Subject: Robot arm for our machine-loading cells

We build loading cells for lathes and machining centres. Most go to railway workshops and technical colleges, which buy by tender. Our price is then fixed for three years, and spare drives, bearings and seals must come from ordinary catalogues.

We need a floor-standing six-axis robot arm, 300 a year. It carries 8 kg and reaches 2,000 mm from the base axis to the wrist centre. It must sweep at least 300° about its base and make a half turn, loaded and stretched out, in under 2 s. Chucks need a repeatability of 0.1 mm. From the wrist centre back for 500 mm, the arm must pass a guard window 250 mm square.

Our floor plate has four M16 anchors on a 360 mm square, and two 12 mm dowels at (-180, 138) and (180, -138) from its centre, with the machine toward -x. Grippers follow ISO 9409-1-50-4-M6. The control cabinet is ours: 400 V three-phase, 6.3 kW for the arm, six servo axes, and two cable sets that end in size 16B heavy-duty connectors. The arm alone may weigh 320 kg, which is what our lifting gear takes.

It works two shifts in coolant splash and swarf, and ISO 10218-1 applies. After three months switched off it must still know its position. Site fitters must be able to renew the moving cables in the base with the arm still bolted down.

We aim at a works cost of 16,000 euros without the cabinet. You are a machine builder who machines and assembles in house. Tooling has to pay for itself on 300 a year, and your assembly crew is small.

---

**What the shoulder has to hold**

The worst static case is the arm level and straight with 8 kg at the flange. I set 870 mm between shoulder and elbow, and 955 mm along the forearm with a 155 mm offset, which is 967 mm direct. The shoulder stands 165 mm ahead of the base axis, so the reach is 165 + 870 + 967 = 2,002 mm.

My estimated masses and their distances from the shoulder are: lower arm 60 kg at 0.39 m, elbow 33 at 0.95, forearm 15 at 1.5, wrist 6 at 1.87, load 8 at 2.0. That is 104 kg m, or about 1,020 N m. A catalogue cycloidal reducer rated at 1,078 N m would be about 95% loaded. The next smaller one I use, at 412 N m, is far too weak. The 2 kW motor gives 9.6 N m × 161 = 1,546 N m before losses, so the reducer sets the limit.

A spring balancer would relieve the shoulder, but it adds a mechanism to buy, mount and service for a torque that the estimate keeps within the rating. A parallel link could move the elbow drive down to the shoulder. Motor and reducer weigh 17.3 kg, so that saves 17.3 × 9.81 × 0.87 = 148 N m, but it costs a rod, bearings and folding room, and on the estimate the shoulder does without it. I keep a plain serial arm.

The margin is thin: 1 kg at the wrist centre costs 18 N m, so 3 kg uses it up. This settles aluminium A356 for the elbow, forearm and wrist castings. The lower arm is ductile iron. In aluminium it would save some 28 kg and 115 N m, but the same section would flex more than twice as much. It is a closed box, 165 mm wide and 104 deep, with 6 mm walls. The two windows that pass the cables also let its core out.

The elbow sees about 27 kg m, or 266 N m, against 412. At the wrist bend, 8 kg at 160 mm gives 12.6 N m, and the wrist itself under 4, against 34. The roll axis sees the same with the wrist bent square, against 76. The flange drive's 25 N m holds 8 kg up to 0.32 m off its axis.

For the base, the stretched arm comes to about 180 kg m². A peak of 2,500 N m gives 13.9 rad/s². At 148°/s (2.58 rad/s) a half turn takes 3.14/2.58 + 2.58/13.9 = 1.4 s. A smaller drive might keep the time, but these reducer bearings also carry the whole arm. The cost aim decides it: base and shoulder take the same type of motor, reducer frame and motor plate.

**A wrist that goes through the window**

With its motor in line on the bend axis, that reducer's input would end 79.5 mm from the centre plane and the 116 mm motor 195.5 mm out. With 100 mm on the other side, that is over 295 mm, too wide for the window. So both 200 W motors lie across inside the hollow forearm, 267 and 377 mm behind the wrist centre, and drive by toothed belts of 5 mm pitch. The forearm is 200 mm over its covers and 119 mm high.

The bend axis has a strain-wave unit of ratio 80. The flange drive comes in along the same axis on a cross shaft, turns through mitre gears, and ends in a unit of ratio 50. Bending the wrist therefore also turns the flange, and the controller must correct for it.

The roll axis needs an open centre for the wrist motors' leads. Its 400 W motor sits 119 mm to one side, with a 24-to-44-tooth belt to a hollow strain-wave unit. The leads coil in the elbow; 180° over about 1.1 m of free length is 164° a metre.

**Cables round a solid base drive**

A hollow base reducer would let the cables through the middle, but the motor must then stand aside on another gear stage. I put the motor on the axis of a solid reducer and lead six cables round it in a rolling loop of 171 mm radius. A 34 mm spring guard holds them. It rolls between two polyethylene walls, and its upper run glides on an acetal shelf.

The loop's two trunks end at plugs in a junction box behind the turret's cheek; its four other cables go on through a split gland to the base and shoulder motors. With the turret's hatch and the base's rear panel off, it can be unplugged there and at those motors, unclipped and drawn out while the arm stands. The other two parts of the harness, the arm's trunks and the leads of the upper motors, also go in with plugs on, and split glands close round the trunks. That lets a small crew test the harness on the bench.

Four encoders share 5 V on a 0.75 mm² pair. At 0.6 A over 3.8 m it drops 0.6 × 7.6 × 0.0175/0.75 = 0.11 V, and a second pair senses the voltage at the board. Two 2.6 Ah cells keep the encoders' positions. At 0.3 mA, one alone lasts 8,700 h.

**Castings, stops and small pieces**

At 300 a year a die-casting tool doesn't pay, and welded bodies take too many hours. The base (grey iron), turret, lower arm, elbow, forearm and wrist are sand castings, with 1.2° of basic draft and 3 mm of stock at the milled seats. Motor plates, driven pulleys and the wrist nose are turned. Flat covers, brackets and gaskets are laser-cut, and the two loop walls are thermoformed.

Base, shoulder and elbow have buffered hard stops 1° past their ranges. At the base, peak torque puts 2,500/0.221 = 11.3 kN on the stop's nose. A full-speed hit brings ½ × 180 × 2.58² = 600 J. I let the nose bend and renew the block, which is cheaper than a new turret. Over 15 mm that is 40 kN; the turret's own dog and the base bearings are still to be calculated for it. Twelve M8 holes in the turret's skirt take the customer's own limit dogs.

**Building and servicing it**

The loop goes into the base first, and a V-ring onto the base's rim. The turret follows with both its drives fitted, then the lower arm, then the elbow and forearm as bench-built units. Trunks and their plugs come last, with the covers over them. Old base grease leaves by a hose to the rear panel. To change the roll belt, the fitter must unplug four wrist leads, because they pass through it; I accept that for the open axis.

**Against the brief**

- Payload: not shown; at rest 95% of the shoulder's rating with the load at the flange face, on estimated masses. The models must give these before release; without a margin, the lower arm must lose weight or the reducer grow. Speeding up from there draws on the peak rating, so the duty cycle is to be tested, and the reducers' life over two shifts worked out. The arm also tilts the base reducer's bearings with (104 + 122 × 0.165) × 9.81 = 1,220 N m, still to be checked against their catalogue rating. Each 100 mm further out costs 8 N m.
- Reach: met, 2,002 mm for 2,000. Sweep: met, 340° for 300°.
- Half turn: 1.4 s by calculation, to be tested.
- Repeatability of 0.1 mm: to be tested. I estimate that lower arm and turret together give 4.5 µm/N sideways at the tool, so 20 N moves it 0.09 mm before the drives' own give. Their stiffness must be added from the catalogue; over 0.1 mm, the lower arm needs a stiffer section.
- Guard window: met, 200 × 119 mm in 250 × 250.
- Floor plate, gripper face and connectors: met, to the given sizes: 360 mm anchor square, both dowel points, 50 mm bolt circle, two 16B housings.
- Power: not shown. The motors' rated output alone is 2 + 2 + 1.5 + 0.4 + 0.2 + 0.2 = 6.3 kW, the whole supply. Losses and short peaks come on top, to be tested with the cabinet. The cycle's draw must be calculated first; if it is over, the controller must cap it or the buyer allow more.
- Mass: met on estimate. My budget is 240 kg, but the links add up to 63 + 99 + 60 + 33 + 15 + 6 = 276 kg, against 320.
- Three months switched off: met by calculation, about a year on one cell.
- Cable change with the arm bolted down: provided for in the layout, to be tested. So is cable life over two shifts.
- Coolant and swarf: to be tested. Drives and electrical boxes have seals and gaskets; the turret's motor well is open, and with the hollow beside it drains through four 16 mm holes. Where the turret turns on the base, a labyrinth alone would leave the cable loop and the two electrical boxes open to it at risk. Wet swarf that gets past it can bridge 400 V contacts, with a danger of shock and fire, so a V-ring from the catalogue closes this joint. It is stretched on the base's rim, which is turned to 400 mm, and its lip rubs on a machined face under the turret's skirt, behind the labyrinth. It has 198 - 190 = 8 mm of height, and may have 1.5 mm more or less. If the machined heights are 0.5 mm out and the turret tilts by 0.1°, that takes 0.5 + 206 × 0.00175 = 0.86 mm of it. The lip's wear in swarf is to be tested, and a new ring goes on only with the turret lifted off.
- ISO 10218-1: to be assessed. Every motor has a brake, but the last three axes have no hard stops and rely on the controller, which must also limit the fold when the arm tips far forward.
- Catalogue spares: met for belts, bearings (6001-2RS, 6810-2RS) and seals, all of standard size. Motors and reducers have ratings but no order numbers yet; these must be settled.
- Works cost of 16,000 euros: not costed. Parts, hours and tooling over 300 a year are to be added up, at supplier prices that hold for three years.

design.py (build123d, millimetres) builds the pieces and their assembly, and ends with product, the parts list, where each made piece names the folder of its shop programs. Its other words: bodies: what moves as one, the first standing still; joins: how the copies of a body hold; joints: a tree, each at 0 in the pose drawn; couples: gears, screws, belts and cables; cables: drawn only; order: each copy with the way it comes from, and how far; show: about six seconds of the product at work; stands: false if it is held, hung or bolted down; mounted: what a wall, door or bench holds; yearly: how many are made in a year; spec: the ratings, loads, sizes and flows of such a product; drives: what moves each axis; tools: tool points with their payload. Part 1 of 5:

FILE: design.py
"""Six-axis industrial robot arm: 8 kg payload, 2000 mm reach."""

import math
from functools import cache

from build123d import *


# ---------------------------------------------------------------- axes and pose
SHOULDER_X, SHOULDER_Z = -165, 570
ARM_LENGTH, ELBOW_OFFSET, FORE_LENGTH, WRIST_LENGTH = 870, 155, 955, 160
LEAN, RISE = 42, 44  # the lower arm leans back from upright; the forearm rises from level
J2_FORWARD, J2_BACK = 90, 80  # the range of J2, from upright
J3_FOLD, J3_RAISE = 78, 97  # that of J3, from square; the long forearm stops short of the shoulder
OVERRUN = 1  # degrees from the end of a range to its buffer

# ---------------------------------------------------------------- shop sizes
STOCK, DRAFT = 3, 1.2  # machining stock and draft of the castings
LEAD = 0.5  # lead-in chamfer of bores and spigots
RING_LEAD = (1.5, 2.6)  # width and length of the 30 degree lead-in of a milled bore that an O-ring enters
EDGE_BREAK = 0.3  # the programs break the cut edges that a hand meets; the chamfer isn't drawn
SLIP = 0.03  # clearance of a spigot in its H7 bore, and of a bearing that is set in retaining compound
MILLED_PLAY = 0.15  # the same in a seat that an end mill circles; the screws hold the place
CLEAR = {3: 3.4, 4: 4.5, 5: 5.5, 6: 6.6, 8: 9, 10: 11, 12: 13.5}
COUNTERBORE = {3: 6, 4: 8, 5: 10, 6: 11, 8: 15, 10: 18, 12: 20}
PITCH = {3: 0.5, 4: 0.7, 5: 0.8, 6: 1, 8: 1.25, 10: 1.5, 12: 1.75}
HEAD = {3: (5.5, 2.5), 4: (7, 3), 5: (8.5, 4), 6: (10, 5), 8: (13, 6), 10: (16, 8), 12: (18, 10)}  # ISO 4762 head and key
BUTTON = {4: (7.6, 2.2, 2.5), 5: (9.5, 2.75, 3)}  # ISO 7380 head, its height, and key
SUNK = {6: (13.44, 4)}  # ISO 10642 head and key
PLUG_THREAD, PLUG_PITCH, PLUG_SEAT = 10, 1, 16  # DIN 908 grease plugs
BUFFER, ARM_BUFFER = (20, 10, 6, 8), (30, 20, 8, 12)  # of J1, and of J2 and J3: diameter, height, stud and its length
GAUGE_D, GAUGE_DEPTH = 6, 6  # reamed holes for the pins and gauges that set each axis to zero


def milled(pilot):
    """The seat of a bought unit's pilot."""
    return round(pilot - SLIP + MILLED_PLAY, 2)


def circle_of(pcd, count, start=0.0, x=0.0, y=0.0):
    turns = [math.radians(start + 360 * k / count) for k in range(count)]
    return [(x + pcd / 2 * math.cos(t), y + pcd / 2 * math.sin(t)) for t in turns]


def corners_of(width, height, x=0.0, y=0.0):
    return [(x + i * width / 2, y + j * height / 2) for i, j in ((1, 1), (-1, 1), (-1, -1), (1, -1))]


def groups_of(pcd, groups, count, step):
    """Bolts in groups, one on each post of a reducer's carrier."""
    return [p for k in range(count) for p in circle_of(pcd, groups, (k - (count - 1) / 2) * step)]


def level(z, up=1):
    """A face at height z that looks up or down. Seen from below, y runs the other way."""
    return Plane((0, 0, z), (1, 0, 0), (0, 0, up))


def end_face(x, way, y=0.0):
    """A face across the x axis, centred at height y, that looks along it."""
    return Plane((x, y, 0), (0, 1, 0), (way, 0, 0))


def mirrored(points):
    return [(p[0], -p[1], *p[2:]) for p in points]


# ---------------------------------------------------------------- bought drives
class Cycloid110:
    """Two-stage cycloidal reducer of J1 and J2. z = 0 is the seat of its case, the output looks up"""
    od, flange, pilot, back, barrel, out_d, out_z = 244, 25, 208, 18, 204, 182, 65
    screw, bolts = 12, circle_of(226, 12, 15)
    out_screw, out_bolts, out_thread = 12, groups_of(148, 3, 4, 20), 24
    dowel, out_seal = circle_of(148, 3, 60)[0], 120  # the O-ring lies inside the bolts


class Cycloid40:
    """The same for J3"""
    od, flange, pilot, back, barrel, out_d, out_z = 190, 20, 160, 18, 156, 135, 51
    screw, bolts = 8, circle_of(175, 16, 11.25)
    out_screw, out_bolts, out_thread = 10, groups_of(100, 3, 3, 25), 22
    dowel, out_seal = circle_of(100, 3, 60)[0], 76


class Wave32:
    """Hollow strain wave unit of J4. z = 0 is the seat of its flange, the output looks up"""
    od, flange, body, depth, out_z, length, bore, shaft, out_d, in_d = 147, 11, 115, 32.5, 25, 65.5, 36, 44, 97, 54
    screw, bolts = 5, circle_of(132, 12, 15)
    out_screw, out_bolts, out_thread = 5, circle_of(72, 12, 15), 7.5
    in_screw, in_bolts, in_thread, in_z = 4, circle_of(45, 6), 4.5, out_z + 1 - length
    dowel = (36, 0)


class Wave20:
    """The same for J5 and J6"""
    od, flange, body, depth, out_z, length, bore, shaft, out_d, in_d = 95, 8, 74, 25.5, 19, 51.5, 21, 26, 62, 34
    screw, bolts = 3, circle_of(84, 12, 15)
    out_screw, out_bolts, out_thread = 4, circle_of(46, 8, 22.5), 6
    in_screw, in_bolts, in_thread, in_z = 3, circle_of(27.5, 6), 4.5, out_z + 1 - length
    dowel = (23, 0)


class LargeMotor:
    """AC servo of J1 to J3. z = 0 is its flange's face, the shaft looks up, the sockets toward +x."""
    frame, flange, flute, brake, cap_d, cap = 142, 14, 23, 48, 96, 34
    pilot, pilot_h, screw, bolts = 130, 6, 10, circle_of(165, 4, 45)
    shaft, shaft_l, key, key_z, rotor = 24, 50, (8, 7, 32), 30, 72


class SmallMotor:
    """The same for J4 to J6."""
    frame, flange, flute, brake, cap_d, cap = 60, 7, 10, 30, 56, 20
    pilot, pilot_h, screw, bolts = 50, 3, 5, circle_of(70, 4, 45)
    shaft, shaft_l, key, key_z, rotor = 14, 30, (5, 5, 16), 21, 30


J1_MOTOR_L, J3_MOTOR_L, J4_MOTOR_L, J5_MOTOR_L = 192, 172, 116, 96  # from the flange to the encoder's cap
MOTOR_GAP = 50  # from a large motor's face to its reducer's seat
SOCKETS = {"power": (23, 76), "encoder": (17, 24)}  # thread, and distance from the motor's back
SMALL_PLUGS, SMALL_PLUG = {"power": 42, "encoder": 12}, (12, 20, 16)  # distance from the motor's back; size of the flat plugs
SMALL_SOCKET, JACK_SCREW = (3, 14, 10), 3  # each flat plug is drawn onto its socket by a captive screw
SOCKET_H, PLUG_AXIS, PLUG_NOSE = 14, 30, 36
INPUT_D, INPUT_STEM = 40, 22  # the input gear's sleeve, which the seal runs on, and its stem
INPUT_SEAL, FLANGE_SEAL = (INPUT_D, 62, 7), (65, 80, 8)
DOWEL, DOWEL_L, DOWEL_IN = 10, 20, 10  # clocks each link on its reducer
SMALL_DOWEL, SMALL_DOWEL_L, SMALL_DOWEL_IN = 4, 10, 5  # the same for J4 to J6, and for the neck
WAVE_DOWEL_IN = 6  # at J4 to J6 the dowel is set in the unit's output with retaining compound, which spares its bearing the press
SLOT_TRAVEL, SLOT_W = 1, SMALL_DOWEL + SLIP  # and clocks the link in a radial slot, so that the pilot alone centres it
NOSE_DOWEL, NOSE_DOWEL_L, NOSE_DOWEL_IN = 3, 8, 4  # and for the nose, which carries the zero of J6
RATIO = {"J1": 111, "J2": 161, "J3": 121, "J4": 50, "J5": 80, "J6": 50}

# HTD 5M belts and pulleys
BELT_PITCH, BELT_W, BELT_BACK, BELT_LAND = 5, 9, 1.17, 0.57
GROOVE_DEPTH, GROOVE_W = 2.2, 3.3
MOTOR_TEETH, J4_TEETH, WRIST_TEETH = 24, 44, 30
BELT_TEETH = {"J4": 82, "J5": 134, "J6": 178}
PULLEY_HUB, PULLEY_FACE, PULLEY_RIM = 7, 11, 1
PULLEY_L = PULLEY_HUB + PULLEY_FACE + 2 * PULLEY_RIM


def pitch_radius(teeth):
    return teeth * BELT_PITCH / (2 * math.pi)


def centres(belt, teeth):
    """Distance between the pulleys' axes at which the belt is taut."""
    free = BELT_PITCH * (BELT_TEETH[belt] - (teeth + MOTOR_TEETH) / 2)
    step = pitch_radius(teeth) - pitch_radius(MOTOR_TEETH)
    return (free + math.sqrt(free**2 - 8 * step**2)) / 4


J4_CENTRES, J5_CENTRES, J6_CENTRES = centres("J4", J4_TEETH), centres("J5", WRIST_TEETH), centres("J6", WRIST_TEETH)

# mitre gears and the bearings of their input shaft
MITRE_MODULE, MITRE_TEETH, MITRE_FACE, MITRE_BACK, MITRE_FRONT, MITRE_HUB, MITRE_BORE = 1.5, 20, 6, 30, 11.5, 25, 10
MITRE_KEY, MITRE_KEY_Z, PULLEY_KEY = (3, 3, 10), 23, (4, 4, 10)
PULLEY_KEY_Z, SHAFT_END, SHAFT_COLLAR, SHAFT_THREAD = 78, 86, 16, (5, 11)
SHAFT_BEARING, FORK_BEARING = (12, 28, 8), (50, 65, 7)
SHAFT_SEAL, FORK_SEAL = (SHAFT_COLLAR, 30, 7), (FORK_BEARING[0], 68, 8)  # the one keeps the gears' grease off the belt, the other coolant out of the fork's bearing

# ---------------------------------------------------------------- J1 and J2 drives
J1_SEAT_Z, J2_SEAT_Y = 200, 79  # seats of the reducers' cases
PLATE_FLANGE, PLATE_BOSS = 28, 204  # motor plate
PLATE_PLUGS = circle_of(172, 2, 90)

# ---------------------------------------------------------------- base
FOOT, FOOT_H, FOOT_R, PAD, PAD_H = 404, 22, 20, 92, 4
ANCHORS, ANCHOR_D, ANCHOR_SEAT = corners_of(360, 360), 18, 32  # for M16 anchors
FOOT_DOWELS, FOOT_DOWEL = [(-180, 138), (180, -138)], 12
BASE_PARTING, BASE_R, BASE_H, BASE_WALL, TROUGH_Z = 16, 208, 196, 7, 24
PEDESTAL_R, PEDESTAL_WALL, PEDESTAL_DECK, RECESS = 108, 10, 20, 5
PEDESTAL_Z = J1_SEAT_Z - Cycloid110.out_z
DRAINS = [p for start in (-5, 5) for p in circle_of(356, 4, start)]  # of the cable trough; the casting is screwed down through them
BOX_X, BOX_W, BOX_H, BOX_WALL, BOX_PAD_X = 335, 262, 155, 6, 212
BOX_MOUTH, BOX_MID = (214, 100), 85
PANEL_FACE = Plane((BOX_X, 0, BOX_MID), (0, 1, 0), (1, 0, 0))
PANEL, PANEL_T, PANEL_WINDOW = (254, 134), 6, (214, 108)  # the window is its gasket's
PANEL_SCREWS = corners_of(236, 118) + [(0, 59), (0, -59)]
HAN_AT, HAN_CUT, HAN_HOLES = {"power": 30, "encoder": 86}, (35, 82), corners_of(32, 103)  # size 16B bulkhead housings
HAN_SCREWS = [(x + u, v) for x in HAN_AT.values() for u, v in HAN_HOLES]
EARTH_AT, EARTH_BOSS = (-60, -25), (150, -55)  # the earth screws of panel and casting
EARTH_SEAT = 34  # the spot face under the turret's earth lug
BATTERY_X, BATTERY_W, BATTERY_H, HOOD_X, HOOD_LIP, SHEET_T, SHEET_R = 273, 190, 80, 244, 14, 2, 2
BATTERY_FACE = Plane((BOX_X, 0, 41), (0, 1, 0), (1, 0, 0))  # of the box's mouth
BATTERY_POCKET, BATTERY_DEPTH, BATTERY_GRIP = (150, 58, 11), 52, 16
BATTERY_SCREWS = [((BATTERY_X + BOX_X) / 2, y) for y in (-85, 85)]
BATTERY_HOLE, BATTERY_WAY, GROMMET_D = (308, 50), 21, 15
LID_SCREWS = corners_of(166, 50) + [(0, -34.5)]
BATTERY_BOARD, BOARD_T, BOARD_R, STANDOFF_H = (120, 50), 1.6, 2, 6
BATTERY_POSTS, BATTERY_CELLS = corners_of(110, 40), [(-14, 10), (-14, -10)]
HOLDER_HOLES = [(x + s * 23.25, y - s * 6) for x, y in BATTERY_CELLS for s in (1, -1)]  # Keystone 2460
STOP_X, STOP_W, STOP_NOSE, STOP_H = (210, 250, 272), 132, 18, 28  # the nose's tip, and both sides of the head
STOP_SUNK, STOP_EARS, STOP_RIB = 6, (38, 12), (36, 144, 130)  # the head lies in a pocket, over a rib of the box's roof; start and height of its ears
STOP_MID = (STOP_X[1] + STOP_X[2]) / 2
STOP_POCKET = (STOP_X[2] - STOP_X[1] + MILLED_PLAY, STOP_W + MILLED_PLAY, 6)
STOP_SCREWS = [(STOP_MID, y) for y in (-52, 52)]
BUFFER_AT = (221, 17)
J1_GAUGE = (224, 60)  # a pin drops through the skirt into the box's top
DRAIN_Z, DRAIN_WAY, DRAIN_HOSE = 96, 14, 10  # a hose leads the old grease of J1 from under the pedestal to the panel
DRAIN_AT, DRAIN_THREAD = (-85, 25), (16, 1.5)

# ---------------------------------------------------------------- the rolling loop of J1, and what guides it
LOOP_R, LOOP_D, BUNDLE_D, CLIP_LEG = 171, 34, 28, 11  # its radius about J1, its spring guard, its six bare cables, and the leg of a DIN 3016 clip
GUIDE_R, GUIDE_T, GUIDE_DRAFT = (125, 184), 2, 3  # the inner guide: inside its top, and over its floor
LINER_R, LINER_H, LINER_DRAFT = (130, 191), 202, 1  # the outer guide: inside its floor, and over its wall's foot
NOTCH_R, NOTCH_W, NOTCH_H, NOTCH_ANGLES = 194, 20, 112, (-19, 35)  # a notch in its wall opens it to the connection box
GUIDE_Z, FLOOR_Z = TROUGH_Z + GUIDE_T, TROUGH_Z + 2 * GUIDE_T
BASE_RUN, BASE_CLIPS = 40, {LOOP_D: -50, BUNDLE_D: -80}  # the loop comes in on the tangent at this angle; its two clips lie so far along it
GLIDE_R, GLIDE_ANGLES, GLIDE_T, GLIDE_BEVEL = (134, 189), (-15, 122), 6, 2  # the shelf that carries the upper run, where the bend never passes
GLIDE_POSTS = [circle_of(292, 1, angle)[0] for angle in (-9, 62, 116)]
POST = (6, 10, 80, 12)  # two standoffs make each of its posts: thread, across flats, height and stud
GLIDE_Z = FLOOR_Z + 2 * POST[2]

# ---------------------------------------------------------------- turret
SKIRT_R, SKIRT_Z, SKIRT_H, SKIRT_WEB = 257, 190, 20, 9
SKIRT_HOLES = circle_of(476, 12)  # tapped M8, for the user's limit dogs
BASE_SEAL = (400, 6.5, 6, 8)  # the V-ring on the base's rim: its seat, its height, and the widths of its body and of the whole when fitted
BASE_SEAL_Z, SKIRT_FACE_Z = BASE_H - BASE_SEAL[2], BASE_H - BASE_SEAL[2] + BASE_SEAL[3]  # its back, and the face that its lip rubs on
LABYRINTH = (BASE_SEAL[0] / 2 + 10, 216, SKIRT_Z + 1)  # a lip under the skirt reaches down round the base's rim and its seal
DRUM_R, DRUM_WALL, SHELF_Z, RIM_Z, CUP_Z, CUP_SLOPE = 205, 8, 245, 394, 303, (97, 156)
FLAT_Y, DECK_T, RING_R, RING_T, J2_RING_T = -143, 9, 127, 24, 32
CHEEK_R, CHEEK_Y, CHEEK_WALL, CHEEK_SLOPE, DISH_R = 150, (-10, 120), 10, 29, 134
HAUNCH_R, HAUNCH_Y, HAUNCH_TILT = 120, 8, 23
RELIEF = (-88, 80, 562)  # the cheek is cut back behind x, ahead of y and below z, to clear the J1 motor
MOTOR_WAY = (-74, 76, 502)  # and so is the barrel, so that the motor can be lifted, tipped back and drawn out
SLOPE_RIB, RELIEF_R = 24, 8  # a rib stiffens the cheek behind that relief, and their corners are rounded
PILLAR, PILLAR_WALL = (-128, -4), 7  # two walls meet here, and close the haunch to a tube from the deck up to the barrel
PILLAR_WINDOW, PILLAR_FACE = (40, 64, 19), Plane((PILLAR[0], 52, 330), (0, 1, 0), (1, 0, 0))  # holds the tube's core
WELL_DRAINS, WELL_DRAIN_D = (6, 20, 166, 188), 16  # angles of the holes that drain the well and that tube onto the skirt
STOP_T = 34  # the two lugs behind the cheek that stop J2; the tip of the rear one stands proud of the slope
FRONT_BUFFER_R, REAR_BUFFER_R, BUFFER_Y = 170, 176, 105
EYES, EYE_D, EYE_TOP = [(100, -122), (104, 149)], 38, 402  # M12, for DIN 580 eyes, whose 54 mm rings turn clear of the cheek
TOP_EYE = (-204, 68)  # the third; with the arm 20 degrees back and the elbow folded, the centre of mass lies amid the three
NOSE_LUG = ((-220, -136), (-120, -60), 354, 30)
ZERO_LUG = ((-222, -140), (52, 84), 748)
GAUGE_SLOT, J2_GAUGE = (12, 14, 5.5), (171, 16)  # with the arm upright, a stepped pin passes along this slot into the arm's block
DOG_X, DOG_W, DOG_Z, DOG_PAD = (-233, -211), 30, 160, 90  # the skirt is solid over the pad's width
TURRET_EARTH = Plane((10, CHEEK_Y[1] - 1, 476), (0, 0, -1), (0, 1, 0))
COVER, COVER_R, COVER_T, COVER_BEVEL, COVER_WINDOW = (150, 132), 18, 6, 2, (104, 86)
COVER_FACE = Plane((-31, FLAT_Y - 1, 326), (1, 0, 0), (0, -1, 0))
COVER_SCREWS, COVER_SEAT = corners_of(122, 104), (COVER[0] + 10, COVER[1] + 22, 11)
GLAND_PLATE, GLAND_T, GLAND_WINDOW, GLAND_SCREWS = (98, 58), 17, (65, 36, 6), corners_of(83, 32)  # split glands, on the cut-out and holes of a size 10B connector
GLAND_SEAT = (GLAND_PLATE[0] + 6, GLAND_PLATE[1] + 6, 11)
TRUNK_WAYS, TRUNK_INSERT = {"power": -16, "encoder": 16}, 22  # places along a gland's split, and the seat of their inserts
LEAD_WAYS, LEAD_INSERT = {"J1 power": -24, "J2 power": -8, "J2 encoder": 8, "J1 encoder": 24}, 14
HATCH, HATCH_WALL, HATCH_RIM = (158, 198), 6, 10  # the junction box behind the cheek, whose floor is open to the loop of J1
HATCH_FACE, HATCH_FLOOR = Plane((-5, 206, 325), (-1, 0, 0), (0, 1, 0)), ((-76, 60), (133, 200))
HATCH_COVER, HATCH_MOUTH = (HATCH[0] - 4, HATCH[1] - 4, 10), (122, 160, 11)
HATCH_SCREWS = corners_of(138, 176) + [(-69, 0), (69, 0)]
TURRET_GLANDS = Plane((HATCH_FACE.origin.X - HATCH[0] / 2 - 3, 166, 370), (0, 0, 1), (-1, 0, 0))  # the arm's trunks leave the box here
LEAD_GLANDS = Plane((1, CHEEK_Y[1] + 2, 308), (-1, 0, 0), (0, 1, 0))  # and the leads of J1 and J2 pass into the well
BREAK_FACE = Plane((-12, CHEEK_Y[1] + 2, TURRET_GLANDS.origin.Z), (-1, 0, 0), (0, 1, 0))  # carries the bracket on which the loop's trunks plug into the arm's
BREAK_X, BREAK_W, BREAK_H = (-12, 18), 58, 79  # that bracket's foot, its width, and the height of its fin
BREAK_SCREWS, BREAK_SEAT = [(-4, way) for way in TRUNK_WAYS.values()], (44, BREAK_W + 6, 11)
POLES, POLE_PITCH = {"power": 24, "encoder": 16, "motor": 6}, 4.2  # keyed crimp housings in two rows
ANCHOR_Y, ANCHOR_PAD = 145, ((-60, -12), (SKIRT_Z, 274))  # the clips that hold the loop's upper end
TURRET_CLIPS = {LOOP_D: (-34, 229, 28), BUNDLE_D: (-9, 246, 40)}  # x, z and slope of what each grips
J2_AXIS = Plane((SHOULDER_X, 0, SHOULDER_Z), (1, 0, 0), (0, 1, 0))

# ---------------------------------------------------------------- lower arm: x runs to the elbow, y forward, z to the motors' side
ARM_NEAR, ARM_FAR, ARM_PARTING, ARM_WALL, ARM_EDGE = -126, -230, -178, 6, 13
ARM_FRONT, ARM_REAR, ELBOW_HUB_R, ARM_BLENDS = 147, -18, 132, (150, 120)
ARM_MID = (ARM_FRONT + ARM_REAR) / 2
ARM_FACET = ((105, 231, 650), 108, 24)  # its start, apex and end; y of the apex; depth on the front wall
ARM_ROUNDS, ARM_ROUND_D, ARM_POCKET_Z = [(625, ARM_MID + s * 35) for s in (1, -1)], 52, -170
ARM_POCKETS = (
    [(662, 127, 8), (662, 70, 8), (722, 70, 8), (742, 102, 8), (792, 108, 6), (798, 127, 6)],
    [(662, 59, 8), (662, 3, 8), (700, 3, 30), (756, -26, 6), (760, -2, 6), (710, 20, 8), (710, 59, 8)],
)
ARM_BLOCK, BLOCK_DRAFT = ((160, 208), (5, 81), -88), 4  # carries the rear buffer of J2
POST_ANGLE, POST_SIZE = 46, (32, 36)  # of the post that meets the forward buffer
ARM_POST = (Rot(0, 0, POST_ANGLE) * Pos(FRONT_BUFFER_R, -POST_SIZE[1] / 2)).position
FLANK = 1.5  # what the draft takes off a stop's flank at the height of its buffer
STOP_ANGLE, STOP_R, ARM_STOP, STOP_DRAFT = 164, 144, (28, 44, -84), 3  # the block between the two buffers of J3
ARM_STOP_AT = circle_of(2 * STOP_R, 1, STOP_ANGLE, ARM_LENGTH)[0]
ARM_MARK, MARK_PITCH, MARK_R, MARK_Z = (757, 73), 20, 11, -120  # a pad with two holes, for the gauge of J3
J3_GAUGE_R = 116  # with the forearm square to the arm, a pin passes through the hub into a notch of the elbow's barrel
ARM_EARTH = Plane((215, ARM_MID, ARM_FAR - 1), (-1, 0, 0), (0, 0, -1))
ARM_TOOLING = [circle_of(pcd, 1, angle, x)[0] for pcd, x, angles in ((250, 0, (135, 180, 225)), (200, ARM_LENGTH, (-45, 15, 55))) for angle in angles]  # the casting is screwed down through these
ARM_WELLS, ARM_DISH = (88, 63), 36  # the wells of the J2 and J3 bolts tie both skins to the hubs; the box ends this far past each axis
J3_BACK_D = 120  # the face under the heads of the J3 bolts
ARM_GRID = (593, 728)  # between these the pockets' walls stand on one floor, and the box goes on under it
ARM_GLANDS = [Plane((x, ARM_MID, ARM_FAR - 2), (0, -1, 0), (0, 0, -1)) for x in (270, 520)]
J2_OUT_Z, J2_HUB_T, J3_HUB_T, HUB_GAP = -J2_SEAT_Y - Cycloid110.out_z, 20, 20, 6
PLUG_DEPTH = {Cycloid110: 12, Cycloid40: J3_HUB_T}  # thickness of the hubs under their grease plugs

# ---------------------------------------------------------------- elbow housing: -x runs to the wrist, y up, z to the motors' side
J3_SEAT_Z = -55
J3_OUT_Z = J3_SEAT_Z - Cycloid40.out_z
BARREL_R, BARREL_Z, BARREL_WALL = 122, (-116, 30), 9
CUP_D, CUP_WALL, CUP_FLOOR, CUP_LIP = 218, 6, 18, (232, 8)  # the black J3 motor plate
CUP_SPIGOT, CUP_BORE, LIP_SEAT = (140, 9), CUP_D + 2, CUP_LIP[0] + 2
CUP_SEAT_Z = J3_SEAT_Z + MOTOR_GAP - CUP_FLOOR
CUP_SCREWS = [p for a in (-22.5, 22.5) for p in circle_of(184, 4, a)]
CASING_X, CASING_H, CASING_W, CASING_WALL = (-186, 85), 142, 144, 7
NOSE_R, RING_D, RING_X = 82, 192, (-241, -222)
J4_SEAT_X, J4_RECESS, J4_BORE_L = -219, 150, 44
WEB, WEB_Z = [(-232, 84), (-112, -28), (-60, 100), (-200, 130)], (-46, 36)
WEB_POCKET, WEB_POCKET_D = (-146, 60), 46
TOP_PADS, TOP_PAD, TOP_PAD_Y = (-126, 42), (26, 116), 244  # M8, for the user's valves and feeders
LUG_Z, LUG_BUFFER_R = (-113, -83), 142  # the two lugs that stop J3; the tip of the rear one stands proud of the barrel
LUG_SEAT = ARM_STOP[1] / 2 - FLANK + ARM_BUFFER[1]
ELBOW_LUG = [(100, LUG_SEAT), (158, LUG_SEAT, 3), (158, LUG_SEAT + 18, 8), (66, LUG_SEAT + 56)]
ELBOW_LUGS = [(STOP_ANGLE + 90 - J3_FOLD - OVERRUN, -1), (STOP_ANGLE + 90 + J3_RAISE + OVERRUN, 1)]  # where the arm's block is when it meets each, and the lug's side
LUG_BLEND, LUG_ROOT = 8, 22  # the blend of a lug into the barrel, and the degrees from the arm's block to that root
SWELL_R, SWELL_TIE = 104, 80  # behind each root the barrel's wall swells inward to this radius, and is tied to the reducer's seat over so many degrees
J3_NOTCH = (GAUGE_D, 20, 2.9)
J4_GAUGE, NECK_DOWEL = circle_of(172, 1, 225)[0], circle_of(164, 1, 45)[0]  # a pin passes through both flanges into the ring
ELBOW_PLUG, GREASE_WAY = Plane((BARREL_R - 4, 0, -34), (0, 1, 0), (1, 0, 0)), 5  # lets the old grease out of J3
WRIST_LEADS_D, ELBOW_CLIP = 14, (-20, 176, 62)  # J4 twists them between this clip and the forearm's; the clips squeeze their bundle of 14.5
COIL_R, COIL_X, COIL_TURNS = 45, (-62, -104), 2  # between the clips they lie in a coil
REAR_FACE = end_face(CASING_X[1] + 3, 1, 168)
REAR_COVER, REAR_MOUTH, REAR_SCREWS = (108, 128), (78, 98), corners_of(94, 114)
ELBOW_GLANDS = Plane((-35, 175, -CASING_W / 2 - 2), (1, 0, 0), (0, 0, -1))
CASE_X, CASE_H, CASE_Z, CASE_WALL = (-238, -156), 142, (82, 151), 7  # J4 belt case
CASE_PAD = (CASE_X[1] - CASE_X[0] + 20, CASE_H + 10)
PILOT_SLOT, CASE_SLOT = SmallMotor.pilot + 0.4, (7.5, -2.25)  # length and middle of the screws' slots: the motor slides in by 6 to free the belt
CASE_POCKET, CASE_SEAT = (CASE_X[1] - CASE_X[0] - 2 * CASE_WALL, 104, 12), 14  # the screws' heads lie on this seat
CASE_SCREWS = corners_of(64, 120, sum(CASE_X) / 2, ELBOW_OFFSET)
CASE_LID_SCREWS = corners_of(32, 122)
LEAD_GLAND, LEAD_GLAND_PITCH, LEAD_GLAND_SEAT, LEAD_GLAND_Z = 20, 1.5, 30, CASING_W / 2 - 1.5  # the leads of two motors leave the casing; their small plugs pass the tapped holes
LEAD_HOLES = {"J3 power": (-88, 108), "J3 encoder": (-128, 108), "J4 power": (-112, 201), "J4 encoder": (-6, 201)}
BELT_WINDOW, BELT_WINDOW_X = (26, 92, 8), -174.5  # milled, so that the nut plate dips into it with 1.5 to spare
SEAL_PLATE_T, PULLEY_WAY = 5, 44  # a plate takes the J4 motor's pilot, and covers the hole that its pulley goes in by
NUT_PLATE, NUT_PLATE_T, TENSION = 60, 5, 3  # the wrist's belts are tensioned in slots of this length
J4_BELT_X = CASE_X[1] - CASE_WALL - NUT_PLATE_T - PULLEY_RIM - PULLEY_FACE / 2
JUNCTION_BOARD, JUNCTION_POSTS = (30, 84), corners_of(22, 76)
JUNCTION_ROWS = {"trunk": -26, "J3": -13, "J4": 0, "J6": 13, "J5": 26}  # of its sockets
BATTERY_OUTLET = (40, 0)
JUNCTION_SUPPLY = (-2, -35)
WASHER_T, LUG_T = 1, 1.7  # safety washers and bonded seals; the palm of an earth lug
JUNCTION_FACE, JUNCTION_RIB = end_face(10, 1, REAR_FACE.origin.Y).shift_origin((10, REAR_FACE.origin.Y, -4)), (12, 144, 40)  # a bracket on a rib faces the rear mouth; the rib's thickness, top and reach
JUNCTION_BRACKET, JUNCTION_SCREWS = (74, 86, 8), [(-30, -24), (-30, 28)]
JUNCTION_AT, MOTOR_WAYS = 20, {joint: (-11, 19 * k - 28.5) for k, joint in enumerate(("J6", "J3", "J5", "J4"))}  # of the board, and of the motors' power sockets

# ---------------------------------------------------------------- forearm: origin at the wrist centre, x runs to the elbow
J4_OUT_X = J4_SEAT_X - Wave32.out_z
ADAPTER_D, ADAPTER_T, ADAPTER_SPIGOT = 188, 12, (92, 4)  # J4 output flange
SLEEVE, SLEEVE_SCREWS = (34, 30, 100), circle_of(50, 3, 60)  # outside, bore and length
NECK_END, NECK_FLANGE = FORE_LENGTH + J4_OUT_X - ADAPTER_T, 12
NECK_SCREWS = circle_of(164, 8, 22.5)
NECK = [(490, 43, 50), (545, 42, 50), (590, 43, 53), (640, 47, 62), (NECK_END - NECK_FLANGE + 2, 52, 70)]  # x, radius of the tube, crest of the ribs
NECK_RIB, NECK_BORE, NECK_ROOT = 15, 70, 72
FORK_R, FORK_L, FORK_Z, FORK_WALL = 58, 462, 72, 6
GAP_Z, GAP_X, WEB_FACE_Z, BELT_ROOM_R = 58, 178, 64, 48
MOTOR_WINDOW = (226, 492, 70)
J5_SEAT_Z, J5_BOSS_R, J5_BOSS_Z = 40, 54, 33
CAP_BORE, CAP_T, CAP_SCREWS = 78, 5, circle_of(87, 6, 30)
CAP_JACKS = circle_of(87, 2)  # M4, to push the cap off
FORE_CLIP, CLIP_SHELF = (482, -WRIST_LEADS_D / 2 - CLIP_LEG, -WRIST_LEADS_D / 2 - 3), (20, 11)  # the clip's screw; width and thickness of its shelf
FORK_GAUGE = Plane((58, -FORK_R, -65), (1, 0, 0), (0, -1, 0))  # with the wrist straight, a forked gauge enters here and in the wrist's lug
GASKET_T = 1  # of all flat gaskets; their screws squeeze them by a fifth, which isn't drawn
LID_H, LID_FLANGE, LID_WALL, LID_EDGE = 27, 4, 4, 14  # forearm covers
LID_SCREW_R = 53.5
FORK_SCREWS = [(FORK_L * k / 4, s * LID_SCREW_R) for s in (1, -1) for k in range(5)] + [(-LID_SCREW_R, 0), (FORK_L + LID_SCREW_R, 0)]
MOTOR_PLATE, MOTOR_PLATE_T, MOTOR_PLATE_SCREWS = (80, 94), 5, corners_of(56, 82)
WRIST_BELT_Z = WEB_FACE_Z + MOTOR_PLATE_T + 2 + PULLEY_HUB + PULLEY_RIM + PULLEY_FACE / 2

# ---------------------------------------------------------------- wrist: -x runs to the flange
J5_OUT_Z = J5_SEAT_Z + Wave20.flange - Wave20.out_z
HUB_R, HUB_Z, HUB_BORE, HUB_FLOOR = 44, (-44, 31), 56, 8
COLLAR_R, COLLAR_X, WRIST_MARK = 56, (-98, -68), (-78, 20, 16, 62)
J6_SEAT_X, J6_RECESS, J6_BORE_L = COLLAR_X[0] + Wave20.flange, Wave20.od + 1, 27
BOSS_ROOM, INPUT_ROOM = 2 * J5_BOSS_R + 5, (Wave20.shaft + 2, 2)
CARTRIDGE_D, CARTRIDGE_T, CARTRIDGE_Z, CARTRIDGE_SCREWS = 76, 7, (-34, -71), circle_of(67, 6)
NOSE_D, NOSE_COLLAR, NOSE_END, NOSE_PCD = 88, 11, -153, 104
NOSE_SCREWS, NOSE_PIN = circle_of(NOSE_PCD, 8, 22.5), (-NOSE_PCD / 2, 0)
TOOL_HOLES, TOOL_PIN, TOOL_RECESS, TOOL_PILOT = circle_of(50, 4, 45), (25, 0), 31.5, (63, 7)  # ISO 9409-1-50-4-M6
J6_GAUGE = (50, 0)  # in the nose's collar; a gauge plate on the flange's pin hole finds it

ARM = Pos(SHOULDER_X, 0, SHOULDER_Z) * Location(Plane.XZ) * Rot(0, 0, 90 - LEAN)
ELBOW = ARM * Pos(ARM_LENGTH, 0, 0) * Rot(0, 0, LEAN - 90 - RISE)
FORE = ELBOW * Pos(-FORE_LENGTH, ELBOW_OFFSET, 0)
WRIST = FORE * Rot(0, 0, RISE)


# ================================================================ sketches and features that many pieces share
UP, DOWN = (Align.CENTER, Align.CENTER, Align.MIN), (Align.CENTER, Align.CENTER, Align.MAX)
CUT, KEEP = Mode.SUBTRACT, Mode.INTERSECT
SLOPE = math.tan(math.radians(DRAFT))


def outline(points, plane=Plane.XY):
    """A closed outline through (u, v) or (u, v, corner radius)."""
    area = sum(a[0] * b[1] - a[1] * b[0] for a, b in zip(points, [*points[1:], points[0]]))
    with BuildSketch(plane) as sketch:
        Polygon(*[p[:2] for p in (points if area > 0 else points[::-1])], align=None)
        for p in points:
            if len(p) > 2:
                fillet(sketch.vertices().sort_by_distance((*p[:2], 0))[0], p[2])
    return sketch.sketch


def half_section(points):
    return outline(points, Plane.XZ)


def pad(width, height, radius, plane=Plane.XY, x=0.0, y=0.0):
    return outline([(*p, radius) for p in corners_of(width, height, x, y)], plane)


def span(xs, ys, radius, plane=Plane.XY):
    return pad(abs(xs[1] - xs[0]), abs(ys[1] - ys[0]), radius, plane, sum(xs) / 2, sum(ys) / 2)


def stadium(length, radius, plane=Plane.XY, x=0.0, y=0.0, turn=0.0):
    """Two half circles whose centres lie length apart, about (x, y)."""
    with BuildSketch(plane) as sketch:
        with Locations((x, y)):
            SlotCenterToCenter(length, 2 * radius, turn)
    return sketch.sketch


def downward(sketch):
    return -sketch.face()


def holes(plane, points, d, depth):
    with Locations(plane), Locations(*points):
        Cylinder(d / 2, depth, align=DOWN, mode=CUT)


def skim(plane, points, d, height=2 * STOCK):
    """Spot faces: all that stands above the plane is cut away."""
    with Locations(plane), Locations(*points):
        Cylinder(d / 2, height, align=UP, mode=CUT)


def seat(plane, d, depth, lead=(LEAD, LEAD)):
    """A bore with its lead-in."""
    with Locations(plane):
        Cylinder(d / 2, depth, align=DOWN, mode=CUT)
        Cone(d / 2, d / 2 + lead[0], lead[1], align=DOWN, mode=CUT)


def bosses(plane, points, d, height, draft=2.0):
    with Locations(plane), Locations(*points):
        Cone(d / 2 + height * math.tan(math.radians(draft)), d / 2, height, align=UP)


def mill_off(plane, width, height, x=0.0, y=0.0, stock=4 * STOCK):
    """A faced pad: the stock above the plane is cut away."""
    with Locations(plane), Locations((x, y)):
        Box(width, height, stock, align=UP, mode=CUT)


def gland_pad(plane, thread_l=11):
    """The faced and tapped seat of a split gland."""
    extrude(pad(*GLAND_SEAT, plane), STOCK + 1, mode=CUT)
    holes(plane, GLAND_SCREWS, 5, thread_l)


def draft_stock(x, way, reach, y=0.0):
    """Gives the stock on a face across the x axis its draft from the parting z = 0; at the reach it ends at x."""
    extrude(outline([(x, reach), (x + way * reach * SLOPE, 0), (x, -reach), (x + 8 * way, -reach), (x + 8 * way, reach)], Plane.XZ.offset(-y)), reach, both=True, mode=CUT)


def dowel_slot(plane, at):
    extrude(stadium(SLOT_TRAVEL, SLOT_W / 2, plane, *at), -SMALL_DOWEL_IN, mode=CUT)


def buffer_hole(plane):
    holes(plane, [(0, 0)], ARM_BUFFER[2], ARM_BUFFER[3] + 2)


def clip_arm(bundle):
    """From a clip's screw to the middle of what it grips."""
    return bundle / 2 + CLIP_LEG


# ================================================================ base
@cache
def base_outside():
    parting, rise = level(BASE_PARTING), BASE_H + STOCK - BASE_PARTING
    with BuildPart() as base:
        revolve(half_section([(0, PAD_H), (BASE_R - 0.5, PAD_H), (BASE_R, BASE_PARTING), (BASE_R - rise * SLOPE, BASE_H + STOCK), (0, BASE_H + STOCK)]), Axis.Z)
        extrude(pad(FOOT, FOOT, FOOT_R, parting), FOOT_H + 1 - BASE_PARTING, taper=3)
        extrude(downward(pad(FOOT, FOOT, FOOT_R, parting)), BASE_PARTING - PAD_H, taper=3)
        for x, y in corners_of(FOOT - PAD - 3, FOOT - PAD - 3):
            extrude(downward(pad(PAD, PAD, FOOT_R - 1.5, level(PAD_H), x, y)), PAD_H + STOCK, taper=3)
    with BuildPart() as box:
        extrude(span((130, BOX_X + STOCK + 2), (-BOX_W / 2, BOX_W / 2), 7, parting), BOX_H - 2 - BASE_PARTING, taper=DRAFT)
        extrude(span((BOX_PAD_X, BOX_X + 2), (4 - BOX_W / 2, BOX_W / 2 - 4), 4, level(BOX_H - 2)), 2 + STOCK, taper=5)
    with BuildPart() as whole:
        add([base.part, box.part])
    return whole.part


@cache
def base_rooms():
    """The cable trough with the connection box, and the hollow under the pedestal"""
    wall, top = BASE_R - BASE_WALL, PEDESTAL_Z + RECESS + STOCK
    with BuildPart() as trough:
        revolve(half_section([(0, top), (PEDESTAL_R, top, 3), (PEDESTAL_R + 2, TROUGH_Z, 6), (wall, TROUGH_Z, 6), (wall - BASE_H * SLOPE - 1, BASE_H + STOCK + 2), (0, BASE_H + STOCK + 2)]), Axis.Z)
        extrude(pad(BOX_W - 2 * BOX_WALL - 5, 2 * (BOX_MID - 1 - TROUGH_Z), 14, PANEL_FACE.offset(-16), 0, -1), 146 - BOX_X + 16)
        with Locations(level(TROUGH_Z)), Locations(*FLOOR_BOSSES):
            Cone(8, 7, FLOOR_Z + STOCK - TROUGH_Z, align=UP, mode=CUT)
        extrude(pad(*BOX_MOUTH, 12, PANEL_FACE.offset(-20)), 30)
        extrude(pad(*STOP_RIB[:2], 10, level(STOP_RIB[2]), STOP_MID), BOX_H - STOP_RIB[2], taper=-5, mode=CUT)
    under = PEDESTAL_Z - PEDESTAL_DECK - 2
    with BuildPart() as hollow:
        inner = PEDESTAL_R - PEDESTAL_WALL
        revolve(half_section([(0, PAD_H - 2), (inner + 2, PAD_H - 2), (inner, under, 8), (56, under, 4), (48, under + 8, 4), (0, under + 8)]), Axis.Z)
    return trough.part, hollow.part


PEDESTAL_TOP, PEDESTAL_UNDER = level(PEDESTAL_Z + RECESS), level(PEDESTAL_Z - PEDESTAL_DECK, -1)
BOX_PAD = (BOX_X - BOX_PAD_X + 4 * STOCK, BOX_W, (BOX_X + BOX_PAD_X) / 2 + STOCK)  # length, width and middle
BASE_TANGENT = Rot(0, 0, BASE_RUN) * Pos(LOOP_R, 0, FLOOR_Z)
BASE_CLIP_SEATS = [BASE_TANGENT * Pos(-clip_arm(bundle), along) * Rot(0, 0, 180) for bundle, along in BASE_CLIPS.items()]
CLIP_SCREWS = [(clip.position.X, clip.position.Y) for clip in BASE_CLIP_SEATS]
FLOOR_BOSSES = [EARTH_BOSS, *CLIP_SCREWS]  # they stand through the plastic, so that these screws clamp on iron; none lies where the loop rolls
DRAIN_FACE = Plane((GUIDE_R[0] + 12, 0, DRAIN_Z), (0, 1, 0), (1, 0, 0))


def make_base():
    top, under = PEDESTAL_TOP, PEDESTAL_UNDER
    with BuildPart() as base:
        add(base_outside())
        add(base_rooms(), mode=CUT)
        mill_off(level(0, -1), 2 * FOOT, 2 * FOOT)
        skim(level(BASE_H), [(0, 0)], 2 * BASE_R)
        revolve(half_section(corners_of(20, 2 * BASE_SEAL[2], BASE_SEAL[0] / 2 + 10, BASE_H)), Axis.Z, mode=CUT)  # the seat of the V-ring
        holes(level(0, -1), mirrored(FOOT_DOWELS), FOOT_DOWEL, 12)
        skim(level(FOOT_H), ANCHORS, ANCHOR_SEAT)
        holes(level(FOOT_H), ANCHORS, ANCHOR_D, FOOT_H)
        skim(top, [(0, 0)], 2 * PEDESTAL_R + 10)
        seat(top, milled(Cycloid110.out_d), RECESS)
        holes(level(PEDESTAL_Z), mirrored([Cycloid110.dowel]), DOWEL, DOWEL_IN)
        skim(under, Cycloid110.out_bolts, COUNTERBORE[12])
        holes(under, Cycloid110.out_bolts, CLEAR[12], PEDESTAL_DECK)
        skim(under.offset(PLUG_DEPTH[Cycloid110] - PEDESTAL_DECK), [(0, 0)], PLUG_SEAT)
        holes(under, [(0, 0)], PLUG_THREAD, PEDESTAL_DECK)
        holes(DRAIN_FACE, [(0, 0)], DRAIN_WAY, 50)
        holes(level(TROUGH_Z), GLIDE_POSTS, 6, TROUGH_Z)
        skim(level(FLOOR_Z), FLOOR_BOSSES, PLUG_SEAT)
        holes(level(FLOOR_Z), [EARTH_BOSS], 5, 9)
        holes(level(FLOOR_Z), CLIP_SCREWS, 6, 13)
        holes(level(TROUGH_Z), DRAINS, CLEAR[6], TROUGH_Z)
        mill_off(PANEL_FACE, BOX_W + 10, BOX_H + 10)
        holes(PANEL_FACE, PANEL_SCREWS, 5, 11)
        mill_off(level(BOX_H), *BOX_PAD)
        extrude(pad(*STOP_POCKET, level(BOX_H), STOP_MID), -STOP_SUNK, mode=CUT)
        holes(level(BOX_H), STOP_SCREWS, 12, BOX_H - STOP_RIB[2])
        holes(level(BOX_H), [J1_GAUGE], GAUGE_D, GAUGE_DEPTH)
        holes(level(BOX_H), BATTERY_SCREWS, 5, 14)
        holes(level(BOX_H), [BATTERY_HOLE], GROMMET_D, 14)
    return base.part


# ================================================================ turret
def cheek_outline(inset, y):
    """The shoulder's barrel, and the slope that carries it down to the back of the drum."""
    r, t = CHEEK_R - inset, math.radians(CHEEK_SLOPE)
    x, z = SHOULDER_X + r * math.cos(t), SHOULDER_Z + r * math.sin(t)
    with BuildSketch(Plane.XZ.offset(-y)) as cheek:
        with Locations((SHOULDER_X, SHOULDER_Z)):
            Circle(r)
        Polygon((SHOULDER_X, SHOULDER_Z), (SHOULDER_X + 40, CUP_Z - 20), (x + (z - CUP_Z + 20) * math.tan(t), CUP_Z - 20), (x, z), align=None)
    return cheek.sketch


def haunch(inset):
    """The leaning trunk that carries the barrel's front down into the drum."""
    foot = Pos(SHOULDER_X, HAUNCH_Y, SHOULDER_Z) * Rot(0, -HAUNCH_TILT, 0) * Pos(HAUNCH_R + 1 - CHEEK_R, 0, 0)
    with BuildPart() as trunk:
        with Locations(foot):
            Cylinder(HAUNCH_R - inset, 380, align=DOWN)
        split(bisect_by=level(SHELF_Z + 1))
    return trunk.part


def behind_cheek(angle):
    """On the cheek's back: x runs out from J2 at this angle, y the way the arm tips forward."""
    return Plane((SHOULDER_X, CHEEK_Y[1], SHOULDER_Z), Vector(1, 0, 0).rotate(Axis.Y, -angle), (0, -1, 0))


FRONT_STOP, REAR_STOP = behind_cheek(90 + J2_FORWARD + OVERRUN + POST_ANGLE), behind_cheek(90 - J2_BACK - OVERRUN)
FRONT_SEAT, REAR_SEAT_Y = ARM_BUFFER[1] - FLANK, ARM_BLOCK[1][0] + FLANK - ARM_BUFFER[1]
FRONT_BUFFER = Plane(FRONT_STOP.from_local_coords((FRONT_BUFFER_R, FRONT_SEAT, STOP_T / 2)), FRONT_STOP.x_dir, -FRONT_STOP.y_dir)

@cache
def turret_outside():
    top, lean = SKIRT_Z + SKIRT_H, (RIM_Z - SHELF_Z) * SLOPE
    with BuildPart() as drum:
        revolve(half_section([(0, SKIRT_Z), (SKIRT_R, SKIRT_Z), (SKIRT_R - 1, top, 4), (DRUM_R, top, 12), (DRUM_R - 4, RIM_Z), (0, RIM_Z)]), Axis.Z)
        extrude(outline([(FLAT_Y, SHELF_Z, 12), (FLAT_Y + lean, RIM_Z + 1), (-SKIRT_R, RIM_Z + 1), (-SKIRT_R, SHELF_Z)], Plane.YZ), SKIRT_R, both=True, mode=CUT)
        extrude(outline([(CHEEK_Y[1], SHELF_Z, 12), (CHEEK_Y[1], RIM_Z + 1), (SKIRT_R, RIM_Z + 1), (SKIRT_R, SHELF_Z)], Plane.YZ), SKIRT_R, both=True, mode=CUT)
        extrude(half_section([(CUP_SLOPE[0], RIM_Z + 1), (CUP_SLOPE[1], CUP_Z, 20), (SKIRT_R, CUP_Z), (SKIRT_R, RIM_Z + 1)]), SKIRT_R, both=True, mode=CUT)
    with BuildPart() as cheek:
        extrude(cheek_outline(0, CHEEK_Y[1]), CHEEK_Y[1] - CHEEK_Y[0], dir=(0, -1, 0))
        fillet([e for e in cheek.edges().group_by(Axis.Y)[0] if e.bounding_box().max.Z > SHOULDER_Z], 10)
    with BuildPart() as trunk:
        add(haunch(0))
        ramp = [(CHEEK_Y[0] + 12, SHOULDER_Z + 20), (-38, RIM_Z - 1, 70), (FLAT_Y, RIM_Z - 1), (FLAT_Y, SHELF_Z), (CHEEK_Y[1], SHELF_Z), (CHEEK_Y[1], SHOULDER_Z + 20)]
        extrude(outline(ramp, Plane.YZ.offset(SHOULDER_X + 50)), 250, dir=(-1, 0, 0), mode=KEEP)
    with BuildPart() as lugs:
        (x0, y0), (x1, y1), z, h = NOSE_LUG
        extrude(span((x0, x1), (y0, y1), 10, level(z)), h)
        extrude(span(*ZERO_LUG[:2], 5, level(SHOULDER_Z + CHEEK_R - 20)), ZERO_LUG[2] - SHOULDER_Z - CHEEK_R + 20)
        fillet(lugs.edges().filter_by(Plane.XY), 3)
    with BuildPart() as turret:
        add([drum.part, cheek.part, trunk.part, lugs.part])
        extrude(downward(span(DOG_X, (-DOG_W / 2, DOG_W / 2), 4, level(SKIRT_Z))), SKIRT_Z - DOG_Z, taper=2)
        bosses(level(SHELF_Z - 1), EYES[1:], EYE_D, EYE_TOP + 1 - SHELF_Z, DRAFT)
        extrude(pad(24, 40, 4, level(SHELF_Z - 1), EYES[1][0], EYES[1][1] - 18), RIM_Z - 30 - SHELF_Z)
        back = HATCH_FACE.offset(CHEEK_Y[1] - 1 - HATCH_FACE.origin.Y)
        extrude(pad(*HATCH, 10, back), HATCH_FACE.origin.Y + STOCK - back.origin.Y, taper=1)
        extrude(pad(GLAND_PLATE[0] + 2, GLAND_PLATE[1] + 2, 8, TURRET_GLANDS.offset(-8)), 8 + STOCK)
        bosses(level(RIM_Z - 50), EYES[:1], EYE_D - 4, EYE_TOP + 50 - RIM_Z, DRAFT)
        front, rear = FRONT_BUFFER_R + ARM_BUFFER[0] / 2 + 2, REAR_BUFFER_R + ARM_BUFFER[0] / 2 - 1
        extrude(outline([(CHEEK_R - 8, FRONT_SEAT), (front, FRONT_SEAT, 2), (front, FRONT_SEAT + 22, 10), (120, FRONT_SEAT + 110), (90, FRONT_SEAT + 90)], FRONT_STOP), STOP_T)
        extrude(outline([(CHEEK_R, REAR_SEAT_Y), (rear, REAR_SEAT_Y, 2), (rear, REAR_SEAT_Y - 85), (CHEEK_R + 25, REAR_SEAT_Y - 60)], REAR_STOP), STOP_T)
        extrude(outline([(CHEEK_R + 6, REAR_SEAT_Y, 3), (rear, REAR_SEAT_Y), (rear, 30), (CHEEK_R + 6, 30)], REAR_STOP), STOP_T, mode=CUT)
        x = COVER_FACE.origin.X
        extrude(span((x - COVER[0] / 2, x + COVER[0] / 2), (FLAT_Y - 2 - STOCK - lean, FLAT_Y + 8), 3.5, level(SHELF_Z - 1)), RIM_Z - SHELF_Z, taper=DRAFT)
    return turret.part


@cache
def turret_rooms():
    """The well of the J1 motor with the cheek's hollows, the barrel, the room under the deck, the junction box, and the tube under the barrel."""
    inner, ring_y = DRUM_R - DRUM_WALL, J2_SEAT_Y - PLATE_FLANGE
    ring_z, bore = J1_SEAT_Z + PLATE_FLANGE, PLATE_BOSS / 2 - STOCK
    with BuildPart() as relief:
        x, y, z = MOTOR_WAY
        extrude(span((RELIEF[0], 140), (CHEEK_Y[0] - 20, RELIEF[1]), 12, level(CUP_Z - 30)), RELIEF[2] - CUP_Z + 30)
        fillet(relief.edges().group_by(Axis.Z)[-1], RELIEF_R)
    with BuildSketch(Plane.XZ.offset(CHEEK_WALL - CHEEK_Y[1])) as hollow:
        add(cheek_outline(SLOPE_RIB, 0).rotate(Axis.X, -90))
        with Locations((SHOULDER_X, SHOULDER_Z)):
            Circle(CHEEK_R - 1, mode=CUT)
        fillet(hollow.vertices().sort_by(Axis.Y)[-1], 2 * RELIEF_R)
    with BuildPart() as way:
        extrude(outline([(x, RIM_Z), (x, z, 8), (0, RELIEF[2], 20), (140, RELIEF[2]), (140, RIM_Z)], Plane.XZ), y, dir=(0, 1, 0))
        add(relief.part, mode=KEEP)
    with BuildPart() as well:
        revolve(half_section([(0, ring_z + RING_T), (RING_R - 4, ring_z + RING_T, 4), (RING_R, SHELF_Z, 4), (inner - 1, SHELF_Z, 5), (inner - 4, RIM_Z + 30), (0, RIM_Z + 30)]), Axis.Z)
        add([haunch(DRUM_WALL + 1), relief.part])
        extrude(hollow.sketch, CHEEK_Y[1] - CHEEK_WALL - RELIEF[1] + 1)
        extrude(span((-400, 400), (FLAT_Y + DRUM_WALL + 3, CHEEK_Y[1] - CHEEK_WALL), 1, level(0)), 800, mode=KEEP)
        with BuildPart(mode=CUT):
            with Locations(J2_AXIS.offset(CHEEK_Y[0] - 1)):
                Cylinder(CHEEK_R - 1, 200, align=UP)
            extrude(span((RELIEF[0], 140), (CHEEK_Y[0] - 20, ring_y - J2_RING_T), 12, level(CUP_Z)), RELIEF[2] - CUP_Z, mode=CUT)
        add(way.part)
        slope = Plane((SHOULDER_X, RELIEF[1], SHOULDER_Z), Vector(1, 0, 0).rotate(Axis.Y, -CHEEK_SLOPE), (0, 1, 0))
        extrude(span((CHEEK_R - SLOPE_RIB, CHEEK_R), (0, 470), 1, slope), CHEEK_Y[1] - RELIEF[1], mode=CUT)
        with Locations(level(RIM_Z - 48)), Locations(EYES[0]):
            Cylinder(EYE_D / 2 - 3, 100, align=UP, mode=CUT)
        extrude(pad(COVER[0], COVER[1] + 14, 4, COVER_FACE.offset(-16), 0, -7), 20, mode=CUT)
        extrude(pad(*COVER_WINDOW, 14, COVER_FACE.offset(-20)), 32)
    with BuildPart() as pillar:
        add(well.part)
        extrude(span((-400, PILLAR[0] - PILLAR_WALL), (PILLAR[1] + PILLAR_WALL, 400), 8, level(DOG_Z)), SHOULDER_Z - DOG_Z, mode=KEEP)
        extrude(pad(*PILLAR_WINDOW, PILLAR_FACE), -PILLAR_WALL - 1)
    with BuildPart() as open_well:
        add(well.part)
        extrude(span((-400, PILLAR[0]), (PILLAR[1], 400), 8 + PILLAR_WALL, level(DOG_Z)), SHOULDER_Z - DOG_Z, mode=CUT)
    with BuildPart() as barrel:
        front, wall = CHEEK_Y[0] - 2, CHEEK_R - CHEEK_WALL
        dish = [(0, front), (DISH_R + 3, front), (DISH_R - 12, ring_y - J2_RING_T, 12), (bore, ring_y - J2_RING_T), (bore, ring_y + STOCK)]
        cavity = [(RING_R - 2, ring_y + STOCK), (RING_R + 2, ring_y - 6, 3), (wall, ring_y - 6, 4), (wall, CHEEK_Y[1] + 2), (0, CHEEK_Y[1] + 2)]
        revolve(outline(dish + cavity, Plane(J2_AXIS.origin, (1, 0, 0), (0, 0, 1))), Axis(J2_AXIS.origin, (0, 1, 0)))
    with BuildPart() as under:
        web, deck = SKIRT_Z + SKIRT_H - SKIRT_WEB, SHELF_Z - DECK_T
        ring = [(0, ring_z + RING_T + 2), (bore, ring_z + RING_T + 2), (bore, ring_z - STOCK), (RING_R - 2, ring_z - STOCK), (RING_R + 2, deck, 4)]
        face, way = SKIRT_FACE_Z - STOCK, LABYRINTH[0] - STOCK
        lip = [(inner, face, 4), (way, face, 2), (way, LABYRINTH[2]), (LABYRINTH[1], LABYRINTH[2]), (LABYRINTH[1] + 1, web, 3)]
        skirt = [(inner, deck, 6), *lip, (SKIRT_R - 11, web, 4), (SKIRT_R - 8, SKIRT_Z - 2), (0, SKIRT_Z - 2)]
        revolve(half_section(ring + skirt), Axis.Z)
        extrude(span((-SKIRT_R, DOG_X[1]), (-DOG_PAD / 2, DOG_PAD / 2), 4, level(LABYRINTH[2])), SKIRT_H, mode=CUT)
        extrude(span(DOG_X, (-DOG_W / 2, DOG_W / 2), 4, level(DOG_Z)), web - DOG_Z, mode=CUT)
    with BuildPart() as floor:
        extrude(span(*HATCH_FLOOR, 8, level(deck - 2)), DECK_T + 8)
        Cylinder(inner - 1, 2 * RIM_Z, mode=KEEP)
    with BuildPart() as hatch:
        depth, (width, height) = HATCH_FACE.origin.Y - CHEEK_Y[1], (v - 2 * HATCH_WALL - 1 for v in HATCH)
        extrude(pad(width, height - DECK_T, 8, HATCH_FACE.offset(-depth), 0, DECK_T / 2), depth - HATCH_RIM, taper=1)
        fillet(hatch.edges().filter_by(Plane.XZ), 4)
        add(floor.part)
        extrude(span(*ANCHOR_PAD, 8, Plane.XZ.offset(-ANCHOR_Y)), depth, mode=CUT)
        for plane, size in ((LEAD_GLANDS, GLAND_SEAT), (BREAK_FACE, BREAK_SEAT)):
            extrude(pad(size[0] - 4, size[1] - 4, 9, plane.offset(STOCK)), -2 * STOCK, mode=CUT)
        extrude(pad(*HATCH_MOUTH, HATCH_FACE.offset(STOCK)), -STOCK - HATCH_RIM - 5)
        extrude(pad(*GLAND_WINDOW, TURRET_GLANDS.offset(STOCK)), -20)
        extrude(pad(*GLAND_WINDOW, LEAD_GLANDS.offset(STOCK + 1)), -STOCK - 3 - CHEEK_WALL)
    return open_well.part, barrel.part, under.part, hatch.part, pillar.part


def turret_clip(bundle):
    """The seat of a clip in the junction box; x runs from the cables up to its screw."""
    x, z, slope = TURRET_CLIPS[bundle]
    up = Vector(0, 0, 1).rotate(Axis.Y, -slope)
    return Plane(Vector(x, ANCHOR_Y, z) + up * clip_arm(bundle), up, (0, 1, 0))


def well_drain(angle):
    return Plane(Rot(0, 0, angle) * Pos(0, 0, SHELF_Z + WELL_DRAIN_D / 2 - LEAD) * Location(end_face(DRUM_R + 1, 1)))


J1_RING, J2_RING = level(J1_SEAT_Z + PLATE_FLANGE, -1), J2_AXIS.offset(J2_SEAT_Y - PLATE_FLANGE)
SKIRT_TOP = level(SKIRT_Z + SKIRT_H)
GAUGE_FACE = Plane((SHOULDER_X - J2_GAUGE[1], ZERO_LUG[1][1], ZERO_LUG[2]), (1, 0, 0), (0, 1, 0))


def make_turret():
    with BuildPart() as turret:
        add(turret_outside())
        for room in turret_rooms():
            add(room, mode=CUT)
        for ring, thick, thread_l in ((J1_RING, RING_T, RING_T + 1), (J2_RING, J2_RING_T, 20)):
            skim(ring, [(0, 0)], 2 * RING_R + 2)
            seat(ring, PLATE_BOSS, thick + 1)
            holes(ring, Cycloid110.bolts, Cycloid110.screw, thread_l)
        skim(level(SKIRT_FACE_Z, -1), [(0, 0)], 2 * LABYRINTH[0], 10)
        holes(SKIRT_TOP, SKIRT_HOLES, 8, SKIRT_H)
        holes(SKIRT_TOP, [J1_GAUGE], GAUGE_D, SKIRT_H)
        for angle in WELL_DRAINS:
            holes(well_drain(angle), [(0, 0)], WELL_DRAIN_D, 18)
        holes(level(EYE_TOP), EYES, 12, 22)
        holes(level(ZERO_LUG[2]), [TOP_EYE], 12, 22)
        buffer_hole(FRONT_BUFFER)
        skim(TURRET_EARTH, [(0, 0)], EARTH_SEAT)
        holes(TURRET_EARTH, [(0, 0)], 5, CHEEK_WALL)
        extrude(pad(GAUGE_SLOT[0], 2 * GAUGE_SLOT[1], GAUGE_SLOT[2], GAUGE_FACE), ZERO_LUG[1][0] - ZERO_LUG[1][1], mode=CUT)
        extrude(pad(*COVER_SEAT, COVER_FACE), 4 * STOCK, mode=CUT)
        holes(COVER_FACE, COVER_SCREWS, 5, 9)
        mill_off(HATCH_FACE, HATCH[0] + 4, HATCH[1] + 4)
        holes(HATCH_FACE, HATCH_SCREWS, 5, HATCH_RIM + 4)
        mill_off(TURRET_GLANDS, *GLAND_SEAT[:2])
        holes(TURRET_GLANDS, GLAND_SCREWS, 5, HATCH_WALL + 6)
        gland_pad(LEAD_GLANDS, CHEEK_WALL + 3)
        extrude(pad(*BREAK_SEAT, BREAK_FACE), STOCK + 1, mode=CUT)
        holes(BREAK_FACE, BREAK_SCREWS, 5, CHEEK_WALL + 3)
        for bundle in TURRET_CLIPS:
            holes(turret_clip(bundle), [(0, 0)], 6, 12)
    return turret.part


# ================================================================ lower arm
ELBOW_HUB = (ARM_LENGTH + 10, ARM_FRONT - ELBOW_HUB_R)
